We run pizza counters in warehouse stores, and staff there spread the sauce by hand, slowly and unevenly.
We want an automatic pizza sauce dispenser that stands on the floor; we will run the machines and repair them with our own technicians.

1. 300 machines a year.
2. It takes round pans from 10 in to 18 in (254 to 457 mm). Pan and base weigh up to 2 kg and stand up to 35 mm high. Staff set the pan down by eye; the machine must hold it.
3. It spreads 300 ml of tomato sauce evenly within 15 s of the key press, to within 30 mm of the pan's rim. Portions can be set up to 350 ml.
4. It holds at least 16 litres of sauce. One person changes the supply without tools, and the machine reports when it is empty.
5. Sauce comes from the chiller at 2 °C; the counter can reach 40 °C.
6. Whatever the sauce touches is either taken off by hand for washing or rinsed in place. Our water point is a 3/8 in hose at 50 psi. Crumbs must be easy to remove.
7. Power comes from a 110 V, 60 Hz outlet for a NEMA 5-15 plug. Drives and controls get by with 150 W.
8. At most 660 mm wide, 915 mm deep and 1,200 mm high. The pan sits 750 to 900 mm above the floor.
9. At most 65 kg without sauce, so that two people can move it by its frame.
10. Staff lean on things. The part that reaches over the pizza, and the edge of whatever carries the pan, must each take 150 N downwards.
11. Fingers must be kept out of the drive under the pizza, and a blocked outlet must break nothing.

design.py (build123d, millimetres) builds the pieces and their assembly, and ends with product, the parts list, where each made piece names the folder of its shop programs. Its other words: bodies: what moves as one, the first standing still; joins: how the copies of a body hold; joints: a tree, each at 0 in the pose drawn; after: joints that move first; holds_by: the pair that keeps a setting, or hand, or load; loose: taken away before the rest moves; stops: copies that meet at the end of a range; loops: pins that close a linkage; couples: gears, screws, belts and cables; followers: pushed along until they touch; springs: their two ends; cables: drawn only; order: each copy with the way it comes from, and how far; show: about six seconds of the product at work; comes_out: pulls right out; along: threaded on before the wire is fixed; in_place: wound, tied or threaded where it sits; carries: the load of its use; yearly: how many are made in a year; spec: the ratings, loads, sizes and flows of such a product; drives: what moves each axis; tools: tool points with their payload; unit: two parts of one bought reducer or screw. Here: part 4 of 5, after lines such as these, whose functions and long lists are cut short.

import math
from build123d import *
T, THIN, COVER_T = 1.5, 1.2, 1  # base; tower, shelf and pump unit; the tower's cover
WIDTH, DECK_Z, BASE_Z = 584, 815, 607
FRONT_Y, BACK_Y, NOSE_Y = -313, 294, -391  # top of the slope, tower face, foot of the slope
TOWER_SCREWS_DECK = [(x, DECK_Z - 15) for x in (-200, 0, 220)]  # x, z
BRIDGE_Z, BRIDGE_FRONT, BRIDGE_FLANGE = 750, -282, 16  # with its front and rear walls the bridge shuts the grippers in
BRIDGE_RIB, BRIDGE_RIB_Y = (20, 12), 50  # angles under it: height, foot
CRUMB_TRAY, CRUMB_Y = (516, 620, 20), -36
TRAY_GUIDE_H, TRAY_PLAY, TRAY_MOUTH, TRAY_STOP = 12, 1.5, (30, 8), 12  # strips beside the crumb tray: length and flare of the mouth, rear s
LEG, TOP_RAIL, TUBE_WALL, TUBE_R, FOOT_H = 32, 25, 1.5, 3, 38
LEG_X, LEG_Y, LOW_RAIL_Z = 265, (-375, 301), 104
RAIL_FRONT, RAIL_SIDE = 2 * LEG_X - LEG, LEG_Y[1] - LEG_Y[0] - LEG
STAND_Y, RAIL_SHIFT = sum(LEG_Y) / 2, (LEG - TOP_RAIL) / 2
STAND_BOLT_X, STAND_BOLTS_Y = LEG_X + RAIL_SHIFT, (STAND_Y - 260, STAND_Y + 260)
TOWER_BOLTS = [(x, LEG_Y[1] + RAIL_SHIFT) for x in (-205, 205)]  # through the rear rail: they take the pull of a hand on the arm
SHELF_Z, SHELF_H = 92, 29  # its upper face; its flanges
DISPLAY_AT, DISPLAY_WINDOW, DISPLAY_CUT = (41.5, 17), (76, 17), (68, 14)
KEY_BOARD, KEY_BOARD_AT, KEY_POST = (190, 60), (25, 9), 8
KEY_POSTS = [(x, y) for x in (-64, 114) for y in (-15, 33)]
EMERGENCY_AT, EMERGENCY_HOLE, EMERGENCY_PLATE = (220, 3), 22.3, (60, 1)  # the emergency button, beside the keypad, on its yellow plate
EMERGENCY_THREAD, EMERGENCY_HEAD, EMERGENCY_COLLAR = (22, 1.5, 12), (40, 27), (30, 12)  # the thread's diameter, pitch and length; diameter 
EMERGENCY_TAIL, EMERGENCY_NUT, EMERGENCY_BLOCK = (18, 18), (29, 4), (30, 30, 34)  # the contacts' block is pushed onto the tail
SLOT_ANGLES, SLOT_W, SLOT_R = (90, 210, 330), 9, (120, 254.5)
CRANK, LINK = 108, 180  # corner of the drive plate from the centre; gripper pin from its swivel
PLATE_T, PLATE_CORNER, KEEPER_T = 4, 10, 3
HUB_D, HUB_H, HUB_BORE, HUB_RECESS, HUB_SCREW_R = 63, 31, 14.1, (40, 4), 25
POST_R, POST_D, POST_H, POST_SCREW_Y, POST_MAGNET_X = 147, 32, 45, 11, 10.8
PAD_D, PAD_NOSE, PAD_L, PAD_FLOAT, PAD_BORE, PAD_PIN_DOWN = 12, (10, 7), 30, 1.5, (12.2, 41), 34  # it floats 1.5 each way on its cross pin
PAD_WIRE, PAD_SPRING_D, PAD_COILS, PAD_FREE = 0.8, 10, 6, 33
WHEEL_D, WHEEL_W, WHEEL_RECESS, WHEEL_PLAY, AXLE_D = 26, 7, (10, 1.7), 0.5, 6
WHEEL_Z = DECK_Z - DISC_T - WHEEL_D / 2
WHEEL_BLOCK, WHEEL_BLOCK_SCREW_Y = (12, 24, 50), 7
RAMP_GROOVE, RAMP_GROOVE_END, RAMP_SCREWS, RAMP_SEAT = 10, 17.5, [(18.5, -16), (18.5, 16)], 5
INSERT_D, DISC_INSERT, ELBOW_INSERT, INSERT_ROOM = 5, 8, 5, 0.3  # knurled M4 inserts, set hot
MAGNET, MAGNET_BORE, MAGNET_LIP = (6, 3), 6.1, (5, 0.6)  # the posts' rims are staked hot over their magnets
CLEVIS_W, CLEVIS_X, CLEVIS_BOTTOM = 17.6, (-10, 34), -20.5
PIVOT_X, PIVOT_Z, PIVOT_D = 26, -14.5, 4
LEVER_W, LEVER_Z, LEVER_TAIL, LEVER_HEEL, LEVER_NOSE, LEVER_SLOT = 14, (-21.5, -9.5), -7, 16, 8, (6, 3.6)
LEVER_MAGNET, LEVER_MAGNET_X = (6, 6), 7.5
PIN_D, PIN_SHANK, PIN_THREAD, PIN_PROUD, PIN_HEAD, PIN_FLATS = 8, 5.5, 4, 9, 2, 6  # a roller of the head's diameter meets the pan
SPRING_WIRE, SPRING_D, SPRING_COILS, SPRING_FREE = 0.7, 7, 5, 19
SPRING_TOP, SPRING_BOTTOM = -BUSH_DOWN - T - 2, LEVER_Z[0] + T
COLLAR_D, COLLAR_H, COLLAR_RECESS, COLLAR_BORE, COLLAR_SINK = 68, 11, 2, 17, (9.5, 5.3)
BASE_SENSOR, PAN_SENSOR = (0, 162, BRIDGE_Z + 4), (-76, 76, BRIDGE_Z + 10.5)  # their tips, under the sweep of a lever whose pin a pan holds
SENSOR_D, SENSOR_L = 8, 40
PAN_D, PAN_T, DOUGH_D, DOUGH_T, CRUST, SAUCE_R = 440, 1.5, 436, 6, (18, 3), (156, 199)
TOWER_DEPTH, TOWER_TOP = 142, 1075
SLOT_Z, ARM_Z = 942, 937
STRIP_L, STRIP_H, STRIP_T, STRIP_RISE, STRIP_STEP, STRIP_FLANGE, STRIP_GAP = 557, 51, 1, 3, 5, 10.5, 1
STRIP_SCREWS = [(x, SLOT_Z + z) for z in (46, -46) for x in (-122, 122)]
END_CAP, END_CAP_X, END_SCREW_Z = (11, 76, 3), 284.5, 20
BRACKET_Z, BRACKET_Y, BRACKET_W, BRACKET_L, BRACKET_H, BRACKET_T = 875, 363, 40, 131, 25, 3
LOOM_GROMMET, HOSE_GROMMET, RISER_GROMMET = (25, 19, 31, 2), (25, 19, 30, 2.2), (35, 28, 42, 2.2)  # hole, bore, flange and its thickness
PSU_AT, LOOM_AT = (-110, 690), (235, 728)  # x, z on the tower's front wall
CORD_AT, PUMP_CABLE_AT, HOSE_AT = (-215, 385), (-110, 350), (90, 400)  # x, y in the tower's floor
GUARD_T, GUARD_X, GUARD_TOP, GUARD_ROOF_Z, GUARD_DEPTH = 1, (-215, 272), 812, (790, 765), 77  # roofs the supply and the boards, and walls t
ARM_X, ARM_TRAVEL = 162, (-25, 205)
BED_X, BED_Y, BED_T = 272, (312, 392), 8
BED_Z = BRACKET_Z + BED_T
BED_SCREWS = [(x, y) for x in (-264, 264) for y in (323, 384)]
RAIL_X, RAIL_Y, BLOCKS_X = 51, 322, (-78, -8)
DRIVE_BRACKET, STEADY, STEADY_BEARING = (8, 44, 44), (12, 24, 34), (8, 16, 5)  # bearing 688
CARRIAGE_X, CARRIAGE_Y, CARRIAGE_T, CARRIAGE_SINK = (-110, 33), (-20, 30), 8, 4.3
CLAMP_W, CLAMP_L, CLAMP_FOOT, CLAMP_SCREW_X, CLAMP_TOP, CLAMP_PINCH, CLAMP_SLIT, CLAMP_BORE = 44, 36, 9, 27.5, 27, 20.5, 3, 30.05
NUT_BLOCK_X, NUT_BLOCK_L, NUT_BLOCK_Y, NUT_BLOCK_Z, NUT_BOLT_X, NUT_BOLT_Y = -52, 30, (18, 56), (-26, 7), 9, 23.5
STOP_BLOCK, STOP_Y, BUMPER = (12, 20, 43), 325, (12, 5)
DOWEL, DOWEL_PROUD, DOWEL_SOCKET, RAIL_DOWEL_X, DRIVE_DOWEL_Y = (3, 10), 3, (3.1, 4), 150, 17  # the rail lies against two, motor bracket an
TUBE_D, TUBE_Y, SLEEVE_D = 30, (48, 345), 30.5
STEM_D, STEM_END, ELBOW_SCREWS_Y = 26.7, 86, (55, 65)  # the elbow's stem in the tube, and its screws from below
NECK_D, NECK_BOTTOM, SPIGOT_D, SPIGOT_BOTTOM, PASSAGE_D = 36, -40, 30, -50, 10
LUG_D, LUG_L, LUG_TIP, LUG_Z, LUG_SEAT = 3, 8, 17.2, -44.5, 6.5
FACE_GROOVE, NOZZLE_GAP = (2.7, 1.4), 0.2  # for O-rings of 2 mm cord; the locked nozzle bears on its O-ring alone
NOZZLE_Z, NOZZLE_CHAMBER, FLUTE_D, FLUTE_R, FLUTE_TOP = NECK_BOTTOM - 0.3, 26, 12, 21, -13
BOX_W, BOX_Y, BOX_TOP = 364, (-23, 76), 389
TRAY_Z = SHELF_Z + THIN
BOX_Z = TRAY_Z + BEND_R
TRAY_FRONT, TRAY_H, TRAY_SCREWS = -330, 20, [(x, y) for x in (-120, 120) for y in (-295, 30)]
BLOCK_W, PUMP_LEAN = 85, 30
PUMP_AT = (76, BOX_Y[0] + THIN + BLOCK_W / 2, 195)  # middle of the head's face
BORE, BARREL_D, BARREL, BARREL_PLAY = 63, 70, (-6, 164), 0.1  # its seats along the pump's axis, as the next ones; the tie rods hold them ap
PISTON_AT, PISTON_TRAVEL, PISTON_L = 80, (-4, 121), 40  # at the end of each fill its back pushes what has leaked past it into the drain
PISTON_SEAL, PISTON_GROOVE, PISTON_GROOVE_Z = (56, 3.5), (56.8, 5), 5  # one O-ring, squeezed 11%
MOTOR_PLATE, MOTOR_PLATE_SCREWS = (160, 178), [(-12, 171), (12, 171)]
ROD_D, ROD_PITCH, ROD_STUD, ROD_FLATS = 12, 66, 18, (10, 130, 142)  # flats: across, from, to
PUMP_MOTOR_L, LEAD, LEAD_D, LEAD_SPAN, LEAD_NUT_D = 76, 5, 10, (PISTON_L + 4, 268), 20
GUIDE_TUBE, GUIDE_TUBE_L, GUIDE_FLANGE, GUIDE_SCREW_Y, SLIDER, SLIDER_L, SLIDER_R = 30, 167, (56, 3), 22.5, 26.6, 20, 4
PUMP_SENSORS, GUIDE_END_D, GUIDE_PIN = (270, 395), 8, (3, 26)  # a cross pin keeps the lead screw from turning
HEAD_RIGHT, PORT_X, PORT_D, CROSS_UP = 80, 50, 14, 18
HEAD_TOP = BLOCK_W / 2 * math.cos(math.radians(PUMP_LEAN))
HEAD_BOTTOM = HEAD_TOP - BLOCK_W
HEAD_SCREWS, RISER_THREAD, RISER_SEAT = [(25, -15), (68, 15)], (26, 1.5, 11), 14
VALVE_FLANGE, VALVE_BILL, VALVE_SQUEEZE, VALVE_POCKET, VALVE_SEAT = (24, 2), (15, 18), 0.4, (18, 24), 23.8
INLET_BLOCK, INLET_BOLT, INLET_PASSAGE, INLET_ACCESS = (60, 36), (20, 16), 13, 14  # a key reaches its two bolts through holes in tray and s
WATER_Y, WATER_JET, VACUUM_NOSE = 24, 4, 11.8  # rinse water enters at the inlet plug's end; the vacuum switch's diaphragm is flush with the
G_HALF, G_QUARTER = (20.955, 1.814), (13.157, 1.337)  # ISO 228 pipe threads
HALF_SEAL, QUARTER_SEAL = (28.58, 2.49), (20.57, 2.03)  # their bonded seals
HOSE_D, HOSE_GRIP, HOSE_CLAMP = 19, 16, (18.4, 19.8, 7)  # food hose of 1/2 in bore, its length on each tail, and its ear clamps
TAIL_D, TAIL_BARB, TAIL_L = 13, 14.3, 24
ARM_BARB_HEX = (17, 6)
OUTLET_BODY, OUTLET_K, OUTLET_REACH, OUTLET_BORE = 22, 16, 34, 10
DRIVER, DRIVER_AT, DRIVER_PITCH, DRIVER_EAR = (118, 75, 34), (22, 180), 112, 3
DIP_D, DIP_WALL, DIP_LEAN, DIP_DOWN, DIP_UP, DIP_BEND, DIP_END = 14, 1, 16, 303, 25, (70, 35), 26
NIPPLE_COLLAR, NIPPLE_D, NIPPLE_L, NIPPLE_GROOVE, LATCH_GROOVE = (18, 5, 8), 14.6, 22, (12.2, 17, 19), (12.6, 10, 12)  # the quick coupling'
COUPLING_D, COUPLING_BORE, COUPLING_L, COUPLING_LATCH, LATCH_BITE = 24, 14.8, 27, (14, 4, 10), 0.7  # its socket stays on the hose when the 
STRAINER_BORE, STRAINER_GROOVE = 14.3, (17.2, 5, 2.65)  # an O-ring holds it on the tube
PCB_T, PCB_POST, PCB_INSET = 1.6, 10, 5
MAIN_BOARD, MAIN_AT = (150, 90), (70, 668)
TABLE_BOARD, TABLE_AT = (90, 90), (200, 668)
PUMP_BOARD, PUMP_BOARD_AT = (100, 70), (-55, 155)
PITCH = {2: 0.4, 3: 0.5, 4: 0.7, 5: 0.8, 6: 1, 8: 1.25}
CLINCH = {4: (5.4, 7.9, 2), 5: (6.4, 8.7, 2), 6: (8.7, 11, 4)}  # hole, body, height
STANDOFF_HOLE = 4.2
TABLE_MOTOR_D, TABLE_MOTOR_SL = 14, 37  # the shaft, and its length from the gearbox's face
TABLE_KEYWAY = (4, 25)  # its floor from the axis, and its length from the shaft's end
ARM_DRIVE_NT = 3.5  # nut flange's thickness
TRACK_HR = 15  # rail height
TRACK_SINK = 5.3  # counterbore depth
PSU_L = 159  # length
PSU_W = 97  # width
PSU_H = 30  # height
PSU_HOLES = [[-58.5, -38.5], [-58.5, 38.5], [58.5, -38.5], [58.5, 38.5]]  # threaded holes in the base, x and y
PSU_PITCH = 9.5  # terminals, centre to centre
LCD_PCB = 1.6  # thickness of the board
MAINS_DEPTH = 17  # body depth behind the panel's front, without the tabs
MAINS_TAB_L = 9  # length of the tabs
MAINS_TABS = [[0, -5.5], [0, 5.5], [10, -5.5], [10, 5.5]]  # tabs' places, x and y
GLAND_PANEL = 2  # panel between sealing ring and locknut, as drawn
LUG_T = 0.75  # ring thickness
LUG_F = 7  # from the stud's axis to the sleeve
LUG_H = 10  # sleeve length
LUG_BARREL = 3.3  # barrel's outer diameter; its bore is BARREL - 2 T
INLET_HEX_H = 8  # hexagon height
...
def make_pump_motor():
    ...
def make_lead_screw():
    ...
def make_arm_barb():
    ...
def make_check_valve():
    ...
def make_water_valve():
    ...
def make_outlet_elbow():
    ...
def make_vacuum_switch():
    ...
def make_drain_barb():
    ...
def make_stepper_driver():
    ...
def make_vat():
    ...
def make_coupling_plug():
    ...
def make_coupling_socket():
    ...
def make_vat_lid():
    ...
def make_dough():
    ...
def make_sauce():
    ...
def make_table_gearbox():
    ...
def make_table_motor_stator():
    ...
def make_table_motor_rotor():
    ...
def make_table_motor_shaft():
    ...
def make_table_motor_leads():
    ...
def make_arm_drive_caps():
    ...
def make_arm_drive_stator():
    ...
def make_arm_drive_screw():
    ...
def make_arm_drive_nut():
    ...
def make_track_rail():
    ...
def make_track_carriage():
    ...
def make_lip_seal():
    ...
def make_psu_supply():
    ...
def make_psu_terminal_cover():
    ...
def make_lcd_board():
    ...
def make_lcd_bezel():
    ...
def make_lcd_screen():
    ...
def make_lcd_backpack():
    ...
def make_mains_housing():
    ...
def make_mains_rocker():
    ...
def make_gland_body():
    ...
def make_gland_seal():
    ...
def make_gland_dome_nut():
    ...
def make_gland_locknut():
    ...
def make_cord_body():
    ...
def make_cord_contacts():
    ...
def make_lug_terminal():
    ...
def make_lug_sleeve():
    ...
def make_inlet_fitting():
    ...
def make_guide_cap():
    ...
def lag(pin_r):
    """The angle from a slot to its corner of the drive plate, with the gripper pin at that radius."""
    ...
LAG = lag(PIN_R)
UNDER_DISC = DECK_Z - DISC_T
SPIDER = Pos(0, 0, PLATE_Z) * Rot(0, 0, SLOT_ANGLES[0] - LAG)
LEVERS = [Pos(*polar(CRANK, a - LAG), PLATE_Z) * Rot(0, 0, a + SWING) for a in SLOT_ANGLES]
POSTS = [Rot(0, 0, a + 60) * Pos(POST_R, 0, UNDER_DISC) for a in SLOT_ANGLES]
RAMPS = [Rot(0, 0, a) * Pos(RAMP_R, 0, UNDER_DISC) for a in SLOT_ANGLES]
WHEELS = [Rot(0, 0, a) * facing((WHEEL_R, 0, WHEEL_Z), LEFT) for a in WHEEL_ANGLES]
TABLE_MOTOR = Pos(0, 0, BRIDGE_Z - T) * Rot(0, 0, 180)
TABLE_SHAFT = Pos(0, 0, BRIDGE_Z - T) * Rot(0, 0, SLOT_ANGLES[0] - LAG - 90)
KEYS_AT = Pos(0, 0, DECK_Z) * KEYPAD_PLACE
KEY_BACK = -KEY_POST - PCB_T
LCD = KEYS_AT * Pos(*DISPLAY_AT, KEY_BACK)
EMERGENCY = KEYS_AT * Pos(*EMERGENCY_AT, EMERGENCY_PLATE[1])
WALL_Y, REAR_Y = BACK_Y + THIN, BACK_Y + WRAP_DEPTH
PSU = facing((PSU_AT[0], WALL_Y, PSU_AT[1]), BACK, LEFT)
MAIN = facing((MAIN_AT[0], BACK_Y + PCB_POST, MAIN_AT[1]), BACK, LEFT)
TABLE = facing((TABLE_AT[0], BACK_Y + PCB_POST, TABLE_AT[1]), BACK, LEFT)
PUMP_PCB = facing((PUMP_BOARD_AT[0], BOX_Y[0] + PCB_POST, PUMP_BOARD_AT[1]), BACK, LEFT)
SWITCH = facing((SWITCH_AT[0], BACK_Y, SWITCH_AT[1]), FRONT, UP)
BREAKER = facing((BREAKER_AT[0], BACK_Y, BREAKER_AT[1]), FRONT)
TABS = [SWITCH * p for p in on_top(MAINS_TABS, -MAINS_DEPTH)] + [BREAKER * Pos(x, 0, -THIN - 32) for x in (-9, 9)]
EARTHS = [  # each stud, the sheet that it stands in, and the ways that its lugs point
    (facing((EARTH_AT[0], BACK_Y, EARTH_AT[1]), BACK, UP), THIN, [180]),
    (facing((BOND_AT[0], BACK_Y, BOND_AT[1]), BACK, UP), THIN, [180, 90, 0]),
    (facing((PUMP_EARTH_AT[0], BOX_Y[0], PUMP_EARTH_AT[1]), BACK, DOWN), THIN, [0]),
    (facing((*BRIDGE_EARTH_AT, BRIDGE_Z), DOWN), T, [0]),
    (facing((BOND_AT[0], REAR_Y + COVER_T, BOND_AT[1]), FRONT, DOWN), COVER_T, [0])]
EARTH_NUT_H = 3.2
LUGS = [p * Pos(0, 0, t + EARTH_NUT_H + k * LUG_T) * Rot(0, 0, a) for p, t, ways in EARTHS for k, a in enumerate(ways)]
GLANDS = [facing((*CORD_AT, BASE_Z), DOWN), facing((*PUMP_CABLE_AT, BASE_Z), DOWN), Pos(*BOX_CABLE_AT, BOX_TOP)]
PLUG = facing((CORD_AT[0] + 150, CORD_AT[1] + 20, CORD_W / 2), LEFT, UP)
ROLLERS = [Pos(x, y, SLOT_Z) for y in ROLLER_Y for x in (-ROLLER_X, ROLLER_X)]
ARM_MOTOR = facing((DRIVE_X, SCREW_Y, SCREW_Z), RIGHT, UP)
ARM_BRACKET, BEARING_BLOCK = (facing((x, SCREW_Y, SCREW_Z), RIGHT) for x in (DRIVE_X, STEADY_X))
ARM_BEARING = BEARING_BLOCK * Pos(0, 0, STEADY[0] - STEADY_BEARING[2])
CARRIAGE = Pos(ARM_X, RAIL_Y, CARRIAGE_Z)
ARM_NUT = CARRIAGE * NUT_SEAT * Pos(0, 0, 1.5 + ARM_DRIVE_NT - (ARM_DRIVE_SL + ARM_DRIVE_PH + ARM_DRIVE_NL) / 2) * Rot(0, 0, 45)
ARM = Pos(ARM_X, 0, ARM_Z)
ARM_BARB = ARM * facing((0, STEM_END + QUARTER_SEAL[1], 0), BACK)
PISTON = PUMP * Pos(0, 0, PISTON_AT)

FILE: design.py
HEAD = Pos(*PUMP_AT)
INLET = HEAD * Pos(PORT_X, 0, INLET_Z)
RISER = HEAD * Pos(PORT_X, 0, HEAD_TOP)
OUTLET = RISER * Pos(0, 0, RISER_L) * Rot(0, 0, 90)
INLET_FITTING = INLET * facing((0, BLOCK_W / 2 + HALF_SEAL[1], 0), BACK)
INLET_COUPLING = INLET_FITTING * Pos(0, 0, INLET_HEX_H)
WATER = INLET * facing((-INLET_BLOCK[0] / 2 - QUARTER_SEAL[1], WATER_Y, 0), LEFT, BACK)
VACUUM = INLET * VACUUM_PORT * Pos(0, 0, QUARTER_SEAL[1])
DRAIN = PUMP * DRAIN_PORT
PUMP_DRIVER = facing((THIN - BOX_W / 2, *DRIVER_AT), RIGHT, DOWN)
GUIDE_START = MOTOR_BACK + GUIDE_FLANGE[1]
PISTON_SENSORS = [PUMP * facing((GUIDE_TUBE / 2, 0, s), RIGHT, UP) for s in PUMP_SENSORS]
SUCTION = VAT * DIP
COUPLING = SUCTION * Pos(*DIP_TIP) * Rot(-DIP_BEND[0], 0, 0)

TAIL_TIPS = [COUPLING * Pos(0, 0, COUPLING_L + TAIL_L), INLET_COUPLING * Pos(0, 0, COUPLING_L + TAIL_L), OUTLET * facing((OUTLET_REACH, 0, OUTLET_K), RIGHT), ARM_BARB * Pos(0, 0, ARM_BARB_HEX[1] + TAIL_L)]

if __name__ == "__main__":
    leg, foot, grip_spring, post, ramp = make_leg(), make_bullet_foot(), make_spring(SPRING_D, SPRING_WIRE, SPRING_TOP - SPRING_BOTTOM), make_post(), make_ramp()
    top_side = make_rail(TOP_RAIL, RAIL_SIDE, SIDE_RAIL_BOLTS)
    low_front, low_side = make_rail(LEG, RAIL_FRONT), make_rail(LEG, RAIL_SIDE)
    clevis, lever, swivel, gripper = make_clevis(), make_lever(), make_swivel_pin(), make_gripper_pin()
    pivot, shoe, bush, pin_roller, pad_pin = map(make_turned, (PIVOT_PROFILE, SHOE_PROFILE, BUSH_PROFILE, PIN_ROLLER_PROFILE, PAD_PIN_PROFILE))
    pad, pad_spring, wheel_block, rib, tray_guide = make_drag_pad(), make_spring(PAD_SPRING_D, PAD_WIRE, PAD_ROOM), make_wheel_block(), make_bridge_rib(), make_tray_guide()
    wheel, axle, roller, spindle, end_cap = *map(make_turned, (WHEEL_PROFILE, AXLE_PROFILE, ROLLER_PROFILE)), make_roller_spindle(), make_end_cap()
    stop, block, tie_rod, brace, valve = make_stop_block(), make_track_carriage(), make_tie_rod(), make_brace(), make_check_valve()
    cap = {size: make_cap_screw(*size) for size in ((3, 10), (3, 12), (4, 6), (4, 8), (4, 10), (4, 12), (4, 16), (4, 50), (5, 10), (5, 12), (5, 14), (5, 16), (5, 40), (6, 10), (6, 25), (6, 45))}
    button = {size: make_button_screw(*size) for size in ((4, 6), (5, 6), (5, 10), (6, 8), (6, 16))}
    pan_head = {size: make_pan_screw(*size) for size in ((2, 6), (3, 3), (3, 6))}
    sunk = {length: make_sunk_screw(length) for length in (20, 35)}
    clinch = {d: make_clinch_nut(d) for d in CLINCH}
    lock_nut, earth_nut, thin_nut, small_nut, sensor_nut, washer = make_nut(4, 5), make_nut(4, EARTH_NUT_H), make_nut(4, 2), make_nut(2, 1.6), make_nut(8, 4), make_ring(6.4, 12, 1.6)
    key_post, board_post, stud, insert, magnet = make_ring(3, STANDOFF_HOLE, KEY_POST), make_ring(3, STANDOFF_HOLE, PCB_POST), make_rod(4, 12), make_insert(DISC_INSERT), make_rod(*MAGNET)
    sensor, flat_sensor, bumper, lug, lug_sleeve = make_hall_sensor(), make_flat_sensor(), make_bumper(), make_lug_terminal(), make_lug_sleeve()
    tail_clip, pivot_clip, axle_clip, roller_clip = make_e_clip(2.3, 6, 0.6), make_e_clip(3.2, 7, 0.6), make_e_clip(5, 11, 0.7), make_e_clip(6, 12, 0.7)
    lock_pin, short_insert, dowel, receptacle, lever_magnet = make_rod(LUG_D, LUG_L), make_insert(ELBOW_INSERT), make_dowel(), make_receptacle(), make_rod(*LEVER_MAGNET)
    port_seal, hose_cuff, hose_clamp = make_ring(G_QUARTER[0], *QUARTER_SEAL), make_ring(TAIL_D, HOSE_D, HOSE_GRIP), make_ring(*HOSE_CLAMP)
    coupling_seal, coupling_socket = make_o_ring(12, 1.5), make_coupling_socket()
    gland, gland_seal, gland_cap, gland_nut = make_gland_body(), make_gland_seal(), make_gland_dome_nut(), make_gland_locknut()
    corners = [(x, y) for y in LEG_Y for x in (-LEG_X, LEG_X)]
    stand_bolts = [(i * STAND_BOLT_X, y) for i in (1, -1) for y in STAND_BOLTS_Y]
    tower_posts = [(MAIN, MAIN_BOARD), (TABLE, TABLE_BOARD), (PUMP_PCB, PUMP_BOARD)]
    assembly = Compound(children=[
        *[Pos(x, y, FOOT_H) * leg for x, y in corners],  # Leg
        *[Pos(x, y, 0) * foot for x, y in corners],  # Bullet foot
        Pos(0, LEG_Y[0] - RAIL_SHIFT, BASE_Z - TOP_RAIL / 2) * make_rail(TOP_RAIL, RAIL_FRONT),  # Top front rail-1
        Pos(0, LEG_Y[1] + RAIL_SHIFT, BASE_Z - TOP_RAIL / 2) * make_rail(TOP_RAIL, RAIL_FRONT, REAR_RAIL_BOLTS),  # Top rear rail-1
        *[Pos(i * STAND_BOLT_X, STAND_Y, BASE_Z - TOP_RAIL / 2) * Rot(0, 0, 90) * top_side for i in (-1, 1)],  # Top side rail
        *[Pos(0, y, LOW_RAIL_Z) * low_front for y in LEG_Y],  # Low cross rail
        *[Pos(i * LEG_X, STAND_Y, LOW_RAIL_Z) * Rot(0, 0, 90) * low_side for i in (-1, 1)],  # Low side rail
        Pos(0, STAND_Y, SHELF_Z - THIN) * make_shelf(),  # Shelf-1

        Pos(0, 0, DECK_Z) * make_deck(),  # Deck-1
        Pos(0, 0, BASE_Z) * make_base_side(1),  # Right side-1
        Pos(0, 0, BASE_Z) * make_base_side(-1),  # Left side-1
        Pos(0, 0, BRIDGE_Z) * make_motor_bridge(),  # Motor bridge-1
        *[Rot(0, 0, a) * Pos(0, BRIDGE_RIB_Y, BRIDGE_Z - T) * rib for a in (0, 180)],  # Bridge rib
        *[Pos(0, 0, BASE_Z + T + TRAY_GUIDE_H / 2) * Rot(0, a, 0) * tray_guide for a in (0, 180)],  # Tray guide
        *[p * clinch[6] for p in on_top(stand_bolts, BASE_Z + T)],  # Base nut
        *[p * washer for p in on_bottom(stand_bolts + TOWER_BOLTS, BASE_Z - TUBE_WALL)],  # Stand washer
        *[p * cap[6, 10] for p in on_bottom(stand_bolts + TOWER_BOLTS, BASE_Z - TUBE_WALL - 1.6)],  # Stand bolt
        *[p * clinch[5] for p in on_front(TOWER_SCREWS, BACK_Y - T)],  # Tower nut
        *[Pos(0, GUARD_T * (at in TOWER_SCREWS_DECK), 0) * p * button[5, 6] for at, p in zip(TOWER_SCREWS, on_back(TOWER_SCREWS, WALL_Y))],  # Tower screw
        Pos(0, CRUMB_Y, BASE_Z + T) * make_crumb_tray(),  # Crumb tray-1
        KEYS_AT * make_keypad(),  # Keypad-1
        KEYS_AT * Pos(*DISPLAY_AT) * make_keypad_window(),  # Keypad window-1
        KEYS_AT * Pos(0, 0, KEY_BACK) * make_keypad_board(),  # Keypad board-1
        *[KEYS_AT * p * key_post for p in on_bottom(KEY_POSTS)],  # Keypad standoff
        *[KEYS_AT * p * pan_head[3, 6] for p in on_bottom(KEY_POSTS, KEY_BACK)],  # Keypad screw
        KEYS_AT * Pos(*EMERGENCY_AT) * make_ring(EMERGENCY_HOLE, *EMERGENCY_PLATE),  # Emergency button plate-1
        EMERGENCY * make_emergency_button(),  # Emergency button-1
        EMERGENCY * Pos(0, 0, -EMERGENCY_PLATE[1] - T - EMERGENCY_NUT[1]) * make_ring(EMERGENCY_THREAD[0], *EMERGENCY_NUT),  # Emergency button nut-1
        EMERGENCY * Pos(0, 0, -EMERGENCY_THREAD[2]) * make_emergency_contacts(),  # Emergency contacts-1
        LCD * make_lcd_board(),  # Display board-1
        LCD * make_lcd_bezel(),  # Display bezel-1
        LCD * make_lcd_screen(),  # Display screen-1
        LCD * make_lcd_backpack(),  # Display backpack-1
        *[KEYS_AT * p * pan_head[2, 6] for p in on_bottom(LCD_HOLES, KEY_BACK - LCD_PCB)],  # Display screw
        *[KEYS_AT * p * small_nut for p in on_top(LCD_HOLES, -KEY_POST)],  # Display nut

        TABLE_MOTOR * make_table_gearbox(),  # Table gearbox-1
        TABLE_MOTOR * make_table_motor_stator(),  # Table motor stator-1
        TABLE_MOTOR * make_table_motor_rotor(),  # Table motor rotor-1
        TABLE_MOTOR * make_table_motor_leads(),  # Table motor leads-1
        TABLE_SHAFT * make_table_motor_shaft(),  # Table motor shaft-1
        TABLE_SHAFT * Rot(0, 0, 90) * Pos(TABLE_KEYWAY[0], 0, TABLE_MOTOR_SL - TABLE_KEYWAY[1] / 2) * make_parallel_key(),  # Shaft key-1
        Pos(0, 0, BRIDGE_Z) * make_seal_collar(),  # Seal collar-1
        facing((0, 0, BRIDGE_Z + COLLAR_SEAT), UP) * make_lip_seal(),  # Shaft seal-1
        *[p * cap[5, 14] for p in on_top(GEARBOX_HOLES, BRIDGE_Z + COLLAR_H - COLLAR_SINK[1])],  # Table motor screw, thread lock
        *[Pos(*tip) * sensor for tip in (BASE_SENSOR, PAN_SENSOR)],  # Table sensor
        *[Pos(x, y, z) * sensor_nut for z in (BRIDGE_Z, BRIDGE_Z - T - 4) for x, y, _ in (BASE_SENSOR, PAN_SENSOR)],  # Table sensor nut
        *[p * wheel_block for p in WHEEL_BLOCKS],  # Wheel block
        *[p * q * cap[4, 12] for p in WHEEL_BLOCKS for q in on_bottom(WHEEL_BLOCK_HOLES, -T)],  # Wheel block screw, thread lock
        *[p * wheel for p in WHEELS],  # Table wheel
        *[p * Pos(0, 0, WHEEL_W / 2 - WHEEL_RECESS[1]) * axle for p in WHEELS],  # Wheel axle
        *[p * facing((WHEEL_BLOCK[0] / 2, 0, WHEEL_Z - BRIDGE_Z), RIGHT) * axle_clip for p in WHEEL_BLOCKS],  # Axle clip

        Pos(0, 0, DECK_Z) * make_disc(),  # Turntable disc-1
        *[p * insert for p in on_bottom(DISC_INSERTS, UNDER_DISC)],  # Disc insert
        Pos(0, 0, UNDER_DISC) * make_centre_ring(),  # Centre ring-1
        Pos(0, 0, UNDER_DISC + BOSS_END) * make_retaining_disc(),  # Retaining disc-1
        *[p * sunk[20] for p in on_bottom(CENTRE_HOLES, UNDER_DISC + BOSS_END - KEEPER_T)],  # Centre screw, thread lock
        *[p * post for p in POSTS],  # Pad post
        *[p * q * cap[4, 50] for p in POSTS for q in on_bottom(POST_HOLES, -POST_H)],  # Post screw, thread lock
        *[p * Pos(POST_MAGNET_X, 0, MAGNET_LIP[1] - POST_H) * magnet for p in POSTS],  # Post magnet
        *[p * Pos(0, 0, -PAD_DOWN) * pad for p in POSTS],  # Drag pad
        *[p * Pos(0, 0, PAD_L - PAD_DOWN) * pad_spring for p in POSTS],  # Pad spring
        *[p * facing((-POST_D / 2, 0, -PAD_PIN_DOWN), LEFT) * pad_pin for p in POSTS],  # Pad pin
        *[p * facing((PAD_PIN_GRIP - POST_D / 2, 0, -PAD_PIN_DOWN), RIGHT) * pivot_clip for p in POSTS],  # Pad clip
        *[p * ramp for p in RAMPS],  # Ramp
        *[p * q * cap[4, 12] for p in RAMPS for q in on_bottom(RAMP_SCREWS, -RAMP_SEAT)],  # Ramp screw, thread lock
        SPIDER * make_drive_plate(),  # Drive plate-1
        SPIDER * make_hub(),  # Hub-1
        *[SPIDER * p * sunk[35] for p in on_bottom(HUB_HOLES, -HUB_H)],  # Hub screw, thread lock
        *[p * clevis for p in LEVERS],  # Clevis
        *[p * swivel for p in LEVERS],  # Swivel pin
        *[p * bush for p in LEVERS],  # Swivel bush
        *[p * Pos(0, 0, SPRING_TOP) * thin_nut for p in LEVERS],  # Swivel nut, thread lock
        *[p * Pos(0, 0, LEVER_Z[0] - 0.6) * Rot(0, 0, 90) * tail_clip for p in LEVERS],  # Tail clip
        *[p * facing((PIVOT_X, CLEVIS_W / 2, PIVOT_Z), BACK) * pivot for p in LEVERS],  # Pivot pin
        *[p * facing((PIVOT_X, CLEVIS_W / 2 - PIVOT_GRIP, PIVOT_Z), FRONT) * pivot_clip for p in LEVERS],  # Pivot clip
        *[p * Pos(0, 0, SPRING_BOTTOM) * grip_spring for p in LEVERS],  # Lever spring
        *[p * lever for p in LEVERS],  # Gripper lever
        *[p * Pos(LINK, 0, 0) * shoe for p in LEVERS],  # Gripper shoe
        *[p * Pos(LINK, 0, 0) * gripper for p in LEVERS],  # Gripper pin
        *[p * Pos(LINK, 0, 0) * pin_roller for p in LEVERS],  # Pin roller
        *[p * facing((LINK, 0, LEVER_Z[0]), DOWN) * lock_nut for p in LEVERS],  # Gripper nut
        *[p * facing((LEVER_MAGNET_X, 0, LEVER_Z[0]), DOWN) * lever_magnet for p in LEVERS],  # Lever magnet
        Pos(0, 0, DECK_Z) * make_rod(PAN_D, PAN_T),  # Pizza pan-1
        Pos(0, 0, DECK_Z + PAN_T) * make_dough(),  # Dough-1
        Pos(0, 0, DECK_Z + PAN_T + DOUGH_T) * make_sauce(),  # Sauce-1

        Pos(0, BACK_Y, BASE_Z) * make_tower_wrap(),  # Tower wrap-1
        Pos(0, BACK_Y, TOWER_TOP) * make_tower_top(),  # Tower top-1
        Pos(0, BACK_Y, BASE_Z) * make_tower_floor(),  # Tower floor-1
        *[p * clinch[6] for p in on_top(TOWER_BOLTS, BASE_Z + THIN)],  # Floor nut
        Pos(0, BRACKET_Y, BRACKET_Z) * make_bed_bracket(-1),  # Left bed bracket-1
        Pos(0, BRACKET_Y, BRACKET_Z) * make_bed_bracket(1),  # Right bed bracket-1
        Pos(0, WALL_Y, 0) * make_splash_guard(),  # Splash guard-1
        facing((0, REAR_Y + COVER_T, BASE_Z), FRONT) * make_tower_cover(),  # Tower cover-1
        *[Pos(0, 0, BASE_Z) * p * clinch[4] for p in on_front(COVER_SCREWS, REAR_Y - THIN)],  # Tower cover nut
        *[Pos(0, 0, BASE_Z) * p * button[4, 6] for p in on_back(COVER_SCREWS, REAR_Y + COVER_T)],  # Tower cover screw
        Pos(0, BACK_Y, SLOT_Z) * make_face_strip(1),  # Upper face strip-1
        Pos(0, BACK_Y, SLOT_Z) * make_face_strip(-1),  # Lower face strip-1
        *[p * end_cap for p in on_front([(-END_CAP_X, SLOT_Z), (END_CAP_X, SLOT_Z)], BACK_Y)],  # Strip end cap
        *[p * clinch[4] for p in on_back(STRIP_SCREWS + END_SCREWS, WALL_Y)],  # Face nut
        *[p * cap[4, 6] for p in on_front(STRIP_SCREWS, BACK_Y - STRIP_T)],  # Strip screw
        *[p * cap[4, 8] for p in on_front(END_SCREWS, BACK_Y - END_CAP[2])],  # End cap screw
        Pos(0, 0, SLOT_Z) * make_shield_band(),  # Shield band-1
        *[p * roller for p in ROLLERS],  # Band roller
        *[p * Pos(0, 0, BRACKET_Z - SLOT_Z) * spindle for p in ROLLERS],  # Roller spindle
        *[p * Pos(0, 0, BRACKET_Z - SLOT_Z + SPINDLE_CLIP + 0.1) * roller_clip for p in ROLLERS],  # Roller clip
        *[p * facing((0, 0, BRACKET_Z - BRACKET_T - SLOT_Z), DOWN) * button[5, 10] for p in ROLLERS],  # Spindle screw, thread lock

        SWITCH * make_mains_housing(),  # Main switch-1
        SWITCH * make_mains_rocker(),  # Main switch rocker-1
        BREAKER * make_breaker(),  # Breaker-1
        BREAKER * make_ring(10, 14, 3),  # Breaker nut-1
        *[p * receptacle for p in TABS],  # Tab receptacle
        PSU * make_psu_supply(),  # Power supply-1
        PSU * make_psu_terminal_cover(),  # Terminal cover-1
        *[PSU * p * pan_head[3, 3] for p in on_bottom(PSU_HOLES, -THIN)],  # Supply screw
        MAIN * make_board(MAIN_BOARD),  # Main board-1
        TABLE * make_board(TABLE_BOARD),  # Table motor board-1
        PUMP_PCB * make_board(PUMP_BOARD),  # Pump board-1
        *[p * q * board_post for p, size in tower_posts for q in on_top(board_holes(size), -PCB_POST)],  # Board standoff
        *[p * q * pan_head[3, 6] for p, size in tower_posts for q in on_top(board_holes(size), PCB_T)],  # Board screw
        *[p * stud for p, _, _ in EARTHS],  # Earth stud
        *[p * Pos(0, 0, t) * earth_nut for p, t, _ in EARTHS],  # Earth nut
        *[p * lug for p in LUGS],  # Earth lug
        *[p * lug_sleeve for p in LUGS],  # Earth lug sleeve
        *[p * Pos(0, 0, t + EARTH_NUT_H + len(ways) * LUG_T) * lock_nut for p, t, ways in EARTHS],  # Earth lock nut
        *[p * gland for p in GLANDS],  # Cord gland
        *[p * gland_seal for p in GLANDS],  # Cord gland seal
        *[p * gland_cap for p in GLANDS],  # Cord gland cap
        *[p * Pos(0, 0, GLAND_PANEL - THIN) * gland_nut for p in GLANDS],  # Cord gland nut
        PLUG * make_cord_body(),  # Mains plug-1
        PLUG * make_cord_contacts(),  # Mains plug blades-1
        facing((LOOM_AT[0], BACK_Y, LOOM_AT[1]), BACK) * make_grommet(*LOOM_GROMMET),  # Loom grommet-1
        Pos(*HOSE_AT, BASE_Z) * make_grommet(*HOSE_GROMMET),  # Hose grommet-1

        Pos(0, 0, BED_Z) * make_actuator_bed(),  # Actuator bed-1
        *[p * clinch[5] for p in on_bottom(BED_SCREWS, BRACKET_Z - BRACKET_T)],  # Bed nut
        *[p * cap[5, 14] for p in on_top(BED_SCREWS, BED_Z)],  # Bed screw
        *[p * dowel for p in on_top(BED_DOWELS, BED_Z + DOWEL_PROUD - DOWEL[1])],  # Bed dowel
        Pos(RAIL_X, RAIL_Y, BED_Z) * make_track_rail(),  # Profile rail-1
        *[p * cap[4, 16] for p in on_top(RAIL_SCREWS, BED_Z + TRACK_HR - TRACK_SINK)],  # Rail screw
        *[Pos(ARM_X + x, RAIL_Y, BED_Z) * block for x in BLOCKS_X],  # Rail carriage
        *[Pos(x, STOP_Y, BED_Z) * stop for x in STOPS_X],  # Stop block
        *[p * cap[4, 50] for p in on_top(STOP_SCREWS, BED_Z + STOP_BLOCK[2])],  # Stop screw
        *[facing((x - i * STOP_BLOCK[0] / 2, STOP_Y, CARRIAGE_Z + CARRIAGE_T / 2), (i, 0, 0)) * bumper for i, x in zip((-1, 1), STOPS_X)],  # Rubber bumper
        Pos(*ARM_SENSORS[0], BED_Z + 0.5) * sensor,  # Arm home sensor-1
        Pos(*ARM_SENSORS[1], BED_Z + 0.5) * sensor,  # Arm limit sensor-1
        *[p * sensor_nut for p in on_bottom(ARM_SENSORS, BRACKET_Z)],  # Arm sensor nut
        ARM_BRACKET * make_drive_bracket(),  # Arm motor bracket-1
        BEARING_BLOCK * make_bearing_block(),  # Bearing block-1
        *[p * cap[4, 16] for p in on_bottom(FOOT_SCREWS, BRACKET_Z)],  # Block screw
        ARM_BEARING * make_ring(11, *STEADY_BEARING[1:]),  # Screw bearing outer ring-1
        ARM_BEARING * make_ring(STEADY_BEARING[0], 10.6, STEADY_BEARING[2]),  # Screw bearing inner ring-1
        ARM_MOTOR * make_arm_drive_caps(),  # Arm motor caps-1
        ARM_MOTOR * make_arm_drive_stator(),  # Arm motor stator-1
        ARM_MOTOR * make_arm_drive_screw(),  # Arm lead screw-1
        *[ARM_BRACKET * p * cap[3, 12] for p in on_top(NEMA_17_HOLES, DRIVE_BRACKET[0])],  # Arm motor screw, thread lock
        ARM_NUT * make_arm_drive_nut(),  # Arm screw nut-1
        *[CARRIAGE * NUT_SEAT * p * cap[3, 10] for p in on_top(NUT_SCREWS, ARM_DRIVE_NT)],  # Nut flange screw, thread lock
        CARRIAGE * make_carriage_plate(),  # Carriage plate-1
        *[CARRIAGE * p * cap[4, 8] for p in on_top(BLOCK_SCREWS, CARRIAGE_T - CARRIAGE_SINK)],  # Carriage screw, thread lock
        CARRIAGE * make_nut_block(),  # Nut block-1
        *[CARRIAGE * p * cap[4, 16] for p in on_top(NUT_BOLTS, CARRIAGE_T)],  # Nut block screw, thread lock
        CARRIAGE * Pos(NUT_BLOCK_X, NUT_BOLT_Y, NUT_BLOCK_Z[0]) * magnet,  # Carriage magnet-1
        Pos(ARM_X, RAIL_Y, ARM_Z) * make_arm_clamp(),  # Arm clamp-1
        *[CARRIAGE * p * cap[5, 16] for p in on_top(CLAMP_SCREWS, CARRIAGE_T + CLAMP_FOOT)],  # Arm clamp screw, thread lock
        facing((ARM_X - CLAMP_W / 2, RAIL_Y, ARM_Z + CLAMP_PINCH), LEFT) * cap[5, 40],  # Pinch screw-1
        Pos(ARM_X, RAIL_Y, ARM_Z) * LOCATOR * cap[5, 10],  # Locating screw, thread lock-1

        ARM * make_arm_tube(),  # Arm tube-1
        ARM * make_elbow(),  # Elbow-1
        *[ARM * p * short_insert for p in on_bottom(ELBOW_SCREWS, -STEM_D / 2)],  # Elbow insert
        *[ARM * p * button[4, 6] for p in on_bottom(ELBOW_SCREWS, -TUBE_D / 2)],  # Elbow screw, thread lock
        ARM_BARB * make_arm_barb(),  # Arm barb-1
        ARM * Pos(0, 0, SPIGOT_BOTTOM + (FACE_GROOVE[1] - NOZZLE_GAP) / 2) * make_o_ring(NOZZLE_SEAL, 2),  # Nozzle O-ring-1
        *[ARM * facing((i * LUG_TIP, 0, LUG_Z), (-i, 0, 0)) * lock_pin for i in (-1, 1)],  # Lock pin
        ARM * Pos(0, 0, NOZZLE_Z) * make_nozzle(),  # Nozzle-1
        ARM * Pos(0, 0, SPIGOT_BOTTOM - NOZZLE_GAP) * make_nozzle_insert(),  # Nozzle insert-1

        Pos(0, 0, SHELF_Z) * make_pump_tray(),  # Pump tray-1
        *[p * clinch[6] for p in on_top(TRAY_SCREWS, TRAY_Z)],  # Tray nut
        *[p * button[6, 8] for p in on_bottom(TRAY_SCREWS, SHELF_Z - THIN)],  # Tray screw, thread lock

        Pos(0, BOX_Y[0], BOX_Z) * make_pump_box(),  # Pump box-1
        Pos(0, BOX_Y[0], BOX_TOP) * make_pump_box_top(),  # Pump box top-1
        *[Pos(x, 0, 0) * brace for x in (-BOX_W / 2 - T, BOX_W / 2)],  # Brace
        Pos(0, BOX_Y[1], 0) * make_pump_cover(),  # Pump cover-1
        *[p * clinch[4] for p in on_front(BOX_SCREWS, BOX_Y[1] - THIN)],  # Pump cover nut
        *[p * button[4, 6] for p in on_back(BOX_SCREWS, BOX_Y[1] + THIN)],  # Pump cover screw
        HEAD * make_pump_head(),  # Pump head-1
        INLET * make_inlet_block(),  # Inlet block-1
        *[HEAD * p * cap[6, 45] for p in on_bottom(INLET_BOLTS, HEAD_BOTTOM - INLET_BLOCK[1] + 6.5)],  # Inlet bolt
        *[HEAD * Pos(PORT_X, 0, z - VALVE_SQUEEZE / 2) * valve for z in (HEAD_BOTTOM, HEAD_TOP - RISER_SEAT)],  # Check valve
        INLET_FITTING * make_inlet_fitting(),  # Inlet plug-1
        INLET_FITTING * Pos(0, 0, -HALF_SEAL[1]) * make_ring(G_HALF[0], *HALF_SEAL),  # Inlet seal-1
        *[p * Pos(0, 0, -QUARTER_SEAL[1]) * port_seal for p in (WATER, VACUUM, ARM_BARB)],  # Port seal
        *[p * Pos(0, 0, -HOSE_GRIP) * hose_cuff for p in TAIL_TIPS],  # Hose end
        *[p * Pos(0, 0, 1.5 - HOSE_GRIP) * hose_clamp for p in TAIL_TIPS],  # Hose clamp
        WATER * make_water_valve(),  # Water solenoid valve-1
        VACUUM * make_vacuum_switch(),  # Vacuum switch-1
        RISER * make_riser(),  # Outlet riser-1
        Pos(INLET_AT[0], PUMP_AT[1], BOX_TOP - THIN) * make_grommet(*RISER_GROMMET),  # Riser grommet-1
        OUTLET * make_outlet_elbow(),  # Outlet elbow-1
        PUMP * make_turned(BARREL_PROFILE),  # Pump barrel-1
        PUMP * Pos(0, 0, BARREL[0] + (BARREL_PLAY - FACE_GROOVE[1]) / 2) * make_o_ring(BARREL_SEAL, 2),  # Barrel O-ring-1
        *[PUMP * p * tie_rod for p in on_top(ROD_HOLES)],  # Tie rod
        PUMP * make_motor_plate(),  # Motor plate-1
        DRAIN * make_drain_barb(),  # Drain barb-1
        *[PUMP * p * cap[6, 25] for p in on_top(ROD_HOLES, MOTOR_PLATE[1] - ROD_SINK)],  # Tie rod screw, thread lock
        *[p * washer for p in on_front(PUMP_SCREWS, BOX_Y[0])],  # Pump washer
        *[p * button[6, 16] for p in on_front(PUMP_SCREWS, BOX_Y[0] - 1.6)],  # Pump screw, thread lock
        PUMP * Pos(0, 0, MOTOR_PLATE[1]) * make_pump_motor(),  # Pump motor stator-1
        PUMP * Pos(0, 0, MOTOR_PLATE[1] + 4.1) * make_ring(LEAD_D, LEAD_NUT_D, PUMP_MOTOR_L - 8.2),  # Pump motor rotor nut-1
        PISTON * make_lead_screw(),  # Lead screw-1
        *[PUMP * p * cap[5, 12] for p in on_top(NEMA_23_HOLES, MOTOR_PLATE[1] + 5)],  # Pump motor screw, thread lock
        PISTON * make_piston(),  # Piston-1
        PISTON * Pos(0, 0, PISTON_GROOVE_Z + PISTON_GROOVE[1] / 2) * make_o_ring(*PISTON_SEAL),  # Piston O-ring-1
        PISTON * Pos(0, 0, PISTON_L) * sensor_nut,  # Piston nut, thread lock-1
        PISTON * Pos(0, 0, LEAD_SPAN[1]) * make_guide_block(),  # Guide block-1
        PISTON * facing((SLIDER / 2, 0, LEAD_SPAN[1] + SLIDER_L / 2), LEFT) * magnet,  # Guide magnet-1
        PISTON * facing((0, -GUIDE_PIN[1] / 2, LEAD_SPAN[1] + SLIDER_L / 2), BACK) * make_rod(*GUIDE_PIN),  # Guide pin-1
        PUMP * Pos(0, 0, MOTOR_BACK) * make_guide_flange(),  # Guide flange-1
        PUMP * Pos(0, 0, GUIDE_START) * make_guide_tube(),  # Guide tube-1
        *[PUMP * p * cap[4, 10] for p in on_top(GUIDE_HOLES, GUIDE_START)],  # Guide screw, thread lock
        PUMP * Pos(0, 0, GUIDE_START + GUIDE_TUBE_L) * make_guide_cap(),  # Guide cap-1
        PISTON_SENSORS[0] * flat_sensor,  # Piston home sensor-1
        PISTON_SENSORS[1] * flat_sensor,  # Piston limit sensor-1
        PUMP_DRIVER * make_stepper_driver(),  # Pump driver-1
        *[facing((-BOX_W / 2, y, z), RIGHT) * stud for y, z in DRIVER_STUDS],  # Driver stud
        *[facing((THIN + DRIVER_EAR - BOX_W / 2, y, z), RIGHT) * lock_nut for y, z in DRIVER_STUDS],  # Driver nut
        VAT * make_vat_stand(),  # Vat stand-1
        VAT * make_vat(),  # Vat-1
        VAT * make_vat_lid(),  # Vat lid-1
        SUCTION * make_suction_tube(),  # Suction tube-1
        COUPLING * make_coupling_plug(),  # Coupling plug-1
        *[p * Pos(0, 0, sum(NIPPLE_GROOVE[1:]) / 2) * coupling_seal for p in (COUPLING, INLET_COUPLING)],  # Coupling O-ring
        *[p * coupling_socket for p in (COUPLING, INLET_COUPLING)],  # Coupling socket
        SUCTION * Pos(0, 0, -DIP_DOWN) * make_strainer(),  # Strainer-1
        SUCTION * Pos(0, 0, STRAINER_GROOVE[1] + STRAINER_GROOVE[2] / 2 - DIP_DOWN) * make_o_ring(13.5, 2),  # Strainer O-ring-1
    ])


def made(folder, material, finish, **more):
    return {"folder": folder, "material": material, "finish": finish, **more}


def bought(name, material=None, finish="stainless steel", grams=None, **more):
    return {"bought": name, "finish": finish, **({"material": material} if material else {}), **({"grams": grams} if grams else {}), **more}


def thread(male, d, start, end, pitch=None):
    return {"male": male, "d": d, "pitch": pitch or PITCH[d], "from": start, "to": end}


def each(piece, count, first=1):
    return [f"{piece}-{k}" for k in range(first, first + count)]


def put(copies, way=UP, travel=60, **more):
    return {"put": [copies] if isinstance(copies, str) else copies, "from": way, "travel": travel, **more}


def group(name, *steps):
    return {"group": name, "steps": list(steps)}


def joined(copies, hosts, how):
    """Each copy with its host; one host may take them all."""
    return [[c, hosts if isinstance(hosts, str) else hosts[k], how] for k, c in enumerate(copies)]


def cable(d, finish, *corners, ends=()):
    """A cable on the frame that runs from corner to corner in bends of 3.5 diameters; ends are points on a moving body."""
    points = [Vector(p) for p in corners]
    ways = [(b - a).normalized() for a, b in zip(points, points[1:])]
    through = [(points[0], ways[0])]
    for p, a, b in zip(points[1:], ways, ways[1:]):
        lead = 3.5 * d * math.tan(math.radians(a.get_angle(b) / 2))
        through += [(p - a * lead, a), (p + b * lead, b)]
    through.append((points[-1], ways[-1]))
    return {"d": d, "finish": finish, "through": [["frame", tuple(p), tuple(way)] for p, way in through] + list(ends)}


def socket(board, at, out):
    """The mouth of a socket on a board, and the first corner of its lead."""
    return spot(board, *at, PCB_T + 9), spot(board, *at, PCB_T + 9 + out)


def terminal(k, out):
    """Screw terminal k of the supply (L, N, earth, minus, minus, plus, plus), and the first corner of its wire."""
    return [spot(PSU, PSU_L / 2 - 1 + x, 3 - PSU_W / 2 + (k + 0.5) * PSU_PITCH, PSU_H - 12) for x in (0, out)]


def tab(k, out):
    """Tab k of the main switch, and the first corner of its wire."""
    return [spot(SWITCH, *MAINS_TABS[k], -MAINS_DEPTH - MAINS_TAB_L - z) for z in (0, out)]


def lug_mouth(k, out):
    return [spot(LUGS[k], LUG_F + LUG_H + x, 0, LUG_BARREL / 2) for x in (0, out)]


def hose_end(k, out):
    """The tip of tail k, and the first corner of its hose."""
    return [spot(TAIL_TIPS[k], z=z) for z in (0, out)]


def through_loom(dx, dz, y):
    """From the base into the tower, beside the other cables in the grommet."""
    x, z = LOOM_AT[0] + dx, LOOM_AT[1] + dz
    return (x, BACK_Y - 95, LOOM_LOW + dz), (x, BACK_Y - 30, z), (x, y, z)


STEEL, BRUSHED, ACETAL, ALLOY = "stainless steel 304", "brushed stainless steel", "acetal (POM)", "aluminium 6061-T6"
WHITE, BLACK = "white plastic", "black plastic"
TABLE_UNIT = "stepper motor NEMA 23, 56 x 56, 1.2 N m, 2.8 A, with planetary gearbox 15:1, 60 x 60, keyed shaft 14"
ARM_UNIT = "lead screw stepper motor 17 x 48, Tr8 x 8, 400 long"
PUMP_UNIT = "non-captive lead screw stepper motor 23, 56 x 76, 1.9 N m, screw 10 with 5 lead"
RAIL_UNIT = "profile rail and carriage 15, standard, 380 long, 11.4 kN"
KEYPAD_UNIT = "sealed membrane keypad 300 x 74, 16 embossed keys in a 4 x 4 matrix, green window, self-adhesive, 8-way tail, 5 V"
EMERGENCY_UNIT = "emergency stop button 22 mm, latching, turn to release, sealed, two opening contacts, 48 V DC 4 A, with yellow plate"
LCD_UNIT = "LCD module with I2C backpack 1602, 16 x 2, 80 x 36, 5 V"
PSU_UNIT = "enclosed power supply 48 V 150 W, 3.3 A, 159 x 97 x 30"
SWITCH_UNIT = "rectangular rocker switch 31 x 25, cut-out 28.5 x 22, 2-pole, 16 A"
BREAKER_UNIT = "resettable thermal fuse breaker 4 A 250 V, panel neck 10"
GLAND_UNIT = "cable gland M16 x 1.5, cable 4.5 to 10 mm, nylon, IP68"
PLUG_UNIT = "NEMA mains plug 5-15P, 1.8 m cord SJT 18/3, 10 A"
LUG_UNIT = "crimp ring terminal M4, red, 0.5-1.5 mm2"
HALL = bought("Hall proximity sensor M8 x 1, 40 long, 5 V, NPN, operates at 6 mT", "stainless steel 303", grams=14, threads=[thread(True, SENSOR_D, (0, 0, 0), (0, 0, 4 - SENSOR_L), 1)])
REED = bought("reed sensor switch, flat 23 x 14 x 6, adhesive back", "pa66", BLACK, 4)
GRIPPERS, WHEEL_NUMBERS = (1, 2, 3), range(1, len(WHEELS) + 1)
KEY_IN, KEY_OUT, AXIS = heading(KEYS_AT, DOWN), heading(KEYS_AT), heading(PUMP)
SHAFT_WAY = heading(SPIDER, RIGHT)
GRIP_RANGE = [lag(SLOT_R[1] - 3) - LAG, lag(SLOT_R[0]) - LAG]
ARM_RANGE, PUMP_RANGE = [x - ARM_X for x in ARM_TRAVEL], [s - PISTON_AT for s in PISTON_TRAVEL]
CORD_END, PUMP_CABLE_TOP, PUMP_CABLE_END = (*CORD_AT, BASE_Z + 22), (*PUMP_CABLE_AT, BASE_Z + 22), (*BOX_CABLE_AT, BOX_TOP - 22)  # where the sheaths end
LOOM_LOW, RISE_Y, OVER_ROOF, UNDER_ROOF = 700, 410, 825, 752
BROWN, BLUE, GREEN, RED, GREY = "brown plastic", "blue plastic", "green plastic", "red plastic", "grey plastic"


def gripper_steps(k):
    place = LEVERS[k - 1]
    return [group(f"lever {k}", put(f"Gripper lever-{k}"), put(f"Gripper shoe-{k}"), put(f"Pin roller-{k}"), put(f"Gripper pin-{k}"), put([f"Gripper nut-{k}", f"Lever magnet-{k}"], DOWN, 15)),
            put(f"Swivel bush-{k}", UP, 15), put(f"Swivel pin-{k}"), put(f"Clevis-{k}", DOWN, 30), put(f"Swivel nut, thread lock-{k}", DOWN, 30), put(f"Lever spring-{k}", DOWN, 30),
            put(f"@lever {k}", DOWN), put(f"Pivot pin-{k}", heading(place, BACK), 22), put(f"Pivot clip-{k}", heading(place, LEFT), 8), put(f"Tail clip-{k}", heading(place, FRONT), 8)]


def post_steps(k):
    place = POSTS[k - 1]
    return [group(f"post {k}", put(f"Post magnet-{k}"), put(f"Pad post-{k}", UP, 10), put(f"Pad spring-{k}", DOWN), put(f"Drag pad-{k}", DOWN),
                  put(f"Pad pin-{k}", heading(place, LEFT), 40), put(f"Pad clip-{k}", heading(place, FRONT), 8)),
            put(f"@post {k}", DOWN), put(each("Post screw, thread lock", 2, 2 * k - 1), DOWN)]


def wheel_steps(k):
    place = WHEEL_BLOCKS[k - 1]
    inward = Vector(heading(place, LEFT)) * 40
    return [group(f"wheel {k}", put(f"Wheel block-{k}"), put(f"Table wheel-{k}", heading(place, LEFT), 10), put(f"Wheel axle-{k}", heading(place, LEFT), 25), put(f"Axle clip-{k}", heading(place, FRONT), 12)),
            {"put": [f"@wheel {k}"], "path": [inward, (0, 0, 80)]}, {"put": each("Wheel block screw, thread lock", 2, 2 * k - 1), "path": [(0, 0, -40), inward, (0, 0, -130)]}]


def earth_steps(k):
    place, _, ways = EARTHS[k - 1]
    first, way = 1 + sum(len(w) for _, _, w in EARTHS[:k - 1]), heading(place)
    return [put(f"Earth nut-{k}", way, 20), *[put([f"Earth lug-{n}", f"Earth lug sleeve-{n}"], way, 20) for n in range(first, first + len(ways))], put(f"Earth lock nut-{k}", way, 20)]


def gland_steps(k):
    way = heading(GLANDS[k - 1])
    return [put([f"Cord gland-{k}", f"Cord gland seal-{k}", f"Cord gland cap-{k}"], way, 20), {"put": [f"Cord gland nut-{k}"], "path": [Vector(way) * -25, (0, 80, 0)]}]


def hose_steps(k):
    return [put(f"{piece}-{k}", heading(TAIL_TIPS[k - 1]), 20) for piece in ("Hose end", "Hose clamp")]


def roller_steps(k, path):
    return [group(f"roller {k}", put(f"Roller spindle-{k}"), put(f"Band roller-{k}", UP, 80), put(f"Roller clip-{k}", LEFT, 12)), {"put": [f"@roller {k}"], "path": path}, put(f"Spindle screw, thread lock-{k}", DOWN, 15)]


product = {
    "name": "Automatic pizza sauce dispenser",
    "yearly": 300,
    "pieces": {
        "Leg": made("leg", STEEL, BRUSHED),
        "Top front rail": made("top_front_rail", STEEL, BRUSHED),
        "Top rear rail": made("top_rear_rail", STEEL, BRUSHED),
        "Top side rail": made("top_side_rail", STEEL, BRUSHED),
        "Low cross rail": made("low_cross_rail", STEEL, BRUSHED),
        "Low side rail": made("low_side_rail", STEEL, BRUSHED),
        "Shelf": made("shelf", STEEL, BRUSHED),
        "Deck": made("deck", STEEL, BRUSHED),
        "Right side": made("right_side", STEEL, BRUSHED),
        "Left side": made("left_side", STEEL, BRUSHED),
        "Motor bridge": made("motor_bridge", STEEL, BRUSHED),
        "Bridge rib": made("bridge_rib", STEEL, BRUSHED),
        "Tray guide": made("tray_guide", STEEL, BRUSHED),
        "Crumb tray": made("crumb_tray", "aluminium 5052-H32", "#1d1d20 paint"),  # a non-stick coat
        "Keypad board": made("keypad_board", "FR4", "green"),
        "Seal collar": made("seal_collar", ALLOY, "aluminium"),
        "Turntable disc": made("turntable_disc", "HDPE", "#1b1b1e plastic"),
        "Centre ring": made("centre_ring", ACETAL, WHITE),
        "Retaining disc": made("retaining_disc", ACETAL, WHITE),
        "Pad post": made("pad_post", ACETAL, BLACK, set=True),
        "Drag pad": made("drag_pad", "phenolic laminate", "brown plastic"),
        "Pad spring": made("pad_spring", STEEL, "stainless steel"),
        "Pad pin": made("pad_pin", "stainless steel 303", "stainless steel"),
        "Wheel block": made("wheel_block", ACETAL, BLACK),
        "Wheel axle": made("wheel_axle", "stainless steel 303", "stainless steel"),
        "Table wheel": made("table_wheel", ACETAL, WHITE),
        "Ramp": made("ramp", ACETAL, BLACK),
        "Drive plate": made("drive_plate", STEEL, BRUSHED),
        "Hub": made("hub", ACETAL, WHITE),
        "Clevis": made("clevis", STEEL, BRUSHED),
        "Swivel bush": made("swivel_bush", ACETAL, WHITE),
        "Swivel pin": made("swivel_pin", "stainless steel 303", "stainless steel"),
        "Pivot pin": made("pivot_pin", "phosphor bronze", "bronze"),
        "Lever spring": made("lever_spring", STEEL, "stainless steel"),
        "Gripper lever": made("gripper_lever", STEEL, BRUSHED),
        "Gripper shoe": made("gripper_shoe", ACETAL, WHITE),
        "Gripper pin": made("gripper_pin", "stainless steel 303", "stainless steel", threads=[thread(True, PIN_THREAD, (0, 0, LEVER_Z[0]), (0, 0, PIN_END))]),
        "Pin roller": made("pin_roller", ACETAL, BLACK),
        "Tower wrap": made("tower_wrap", STEEL, BRUSHED),
        "Tower top": made("tower_top", STEEL, BRUSHED),
        "Tower floor": made("tower_floor", STEEL, BRUSHED),
        "Left bed bracket": made("left_bed_bracket", STEEL, BRUSHED),
        "Right bed bracket": made("right_bed_bracket", STEEL, BRUSHED),
        "Splash guard": made("splash_guard", "aluminium 5052-H32", "aluminium"),
        "Tower cover": made("tower_cover", STEEL, BRUSHED),
        "Upper face strip": made("upper_face_strip", STEEL, BRUSHED),
        "Lower face strip": made("lower_face_strip", STEEL, BRUSHED),
        "Strip end cap": made("strip_end_cap", STEEL, BRUSHED),
        "Shield band": made("shield_band", "fabric", BLACK, flexible=True),
        "Band roller": made("band_roller", ACETAL, BLACK),
        "Roller spindle": made("roller_spindle", "stainless steel 303", "stainless steel"),
        "Main board": made("main_board", "FR4", "green"),
        "Table motor board": made("table_motor_board", "FR4", "green"),
        "Pump board": made("pump_board", "FR4", "green"),
        "Actuator bed": made("actuator_bed", ALLOY, "aluminium", threads=[thread(False, SENSOR_D, (x, y, 0), (x, y, -BED_T), 1) for x, y in ARM_SENSORS]),
        "Stop block": made("stop_block", ALLOY, "aluminium"),
        "Carriage plate": made("carriage_plate", ALLOY, "aluminium"),
        "Nut block": made("nut_block", ALLOY, "aluminium"),
        "Arm motor bracket": made("arm_motor_bracket", ALLOY, "aluminium"),
        "Bearing block": made("bearing_block", ALLOY, "aluminium"),
        "Arm clamp": made("arm_clamp", ALLOY, "aluminium"),
        "Arm tube": made("arm_tube", STEEL, "polished stainless steel"),
        "Elbow": made("elbow", ACETAL, BLACK),
        "Nozzle": made("nozzle", "copolyester", "clear"),
        "Nozzle insert": made("nozzle_insert", "copolyester", "clear"),
        "Pump tray": made("pump_tray", STEEL, BRUSHED),
        "Pump box": made("pump_box", STEEL, BRUSHED),
        "Pump box top": made("pump_box_top", STEEL, BRUSHED),
        "Brace": made("brace", STEEL, BRUSHED),
        "Pump cover": made("pump_cover", STEEL, BRUSHED),
        "Pump head": made("pump_head", ACETAL, WHITE, threads=[thread(False, RISER_THREAD[0], (PORT_X, 0, HEAD_TOP), (PORT_X, 0, HEAD_TOP - RISER_THREAD[2]), RISER_THREAD[1]),
                                                               *[thread(False, 8, spot(PUMP_AXIS, x, y), spot(PUMP_AXIS, x, y, -ROD_STUD)) for x, y in ROD_HOLES]]),
        "Inlet block": made("inlet_block", ACETAL, WHITE),
        "Outlet riser": made("outlet_riser", ACETAL, WHITE, threads=[thread(True, RISER_THREAD[0], (0, 0, -2.5), (0, 0, -9.6), RISER_THREAD[1]),
                                                                     thread(False, G_HALF[0], (0, 0, RISER_L), (0, 0, RISER_L - 16), G_HALF[1])]),
        "Pump barrel": made("pump_barrel", "stainless steel 316", "polished stainless steel"),
        "Tie rod": made("tie_rod", "stainless steel 303", "stainless steel", threads=[thread(True, 8, (0, 0, -2), (0, 0, -ROD_STUD))]),
        "Motor plate": made("motor_plate", ALLOY, "aluminium"),
        "Piston": made("piston", ACETAL, WHITE, threads=[thread(False, 8, (0, 0, PISTON_L), (0, 0, PISTON_L - PISTON_THREAD))]),
        "Guide block": made("guide_block", ACETAL, WHITE),
        "Guide flange": made("guide_flange", STEEL, BRUSHED),
        "Guide tube": made("guide_tube", STEEL, BRUSHED),
        "Vat stand": made("vat_stand", STEEL, BRUSHED),
        "Suction tube": made("suction_tube", "stainless steel 316", "polished stainless steel"),
        "Strainer": made("strainer", ACETAL, WHITE),
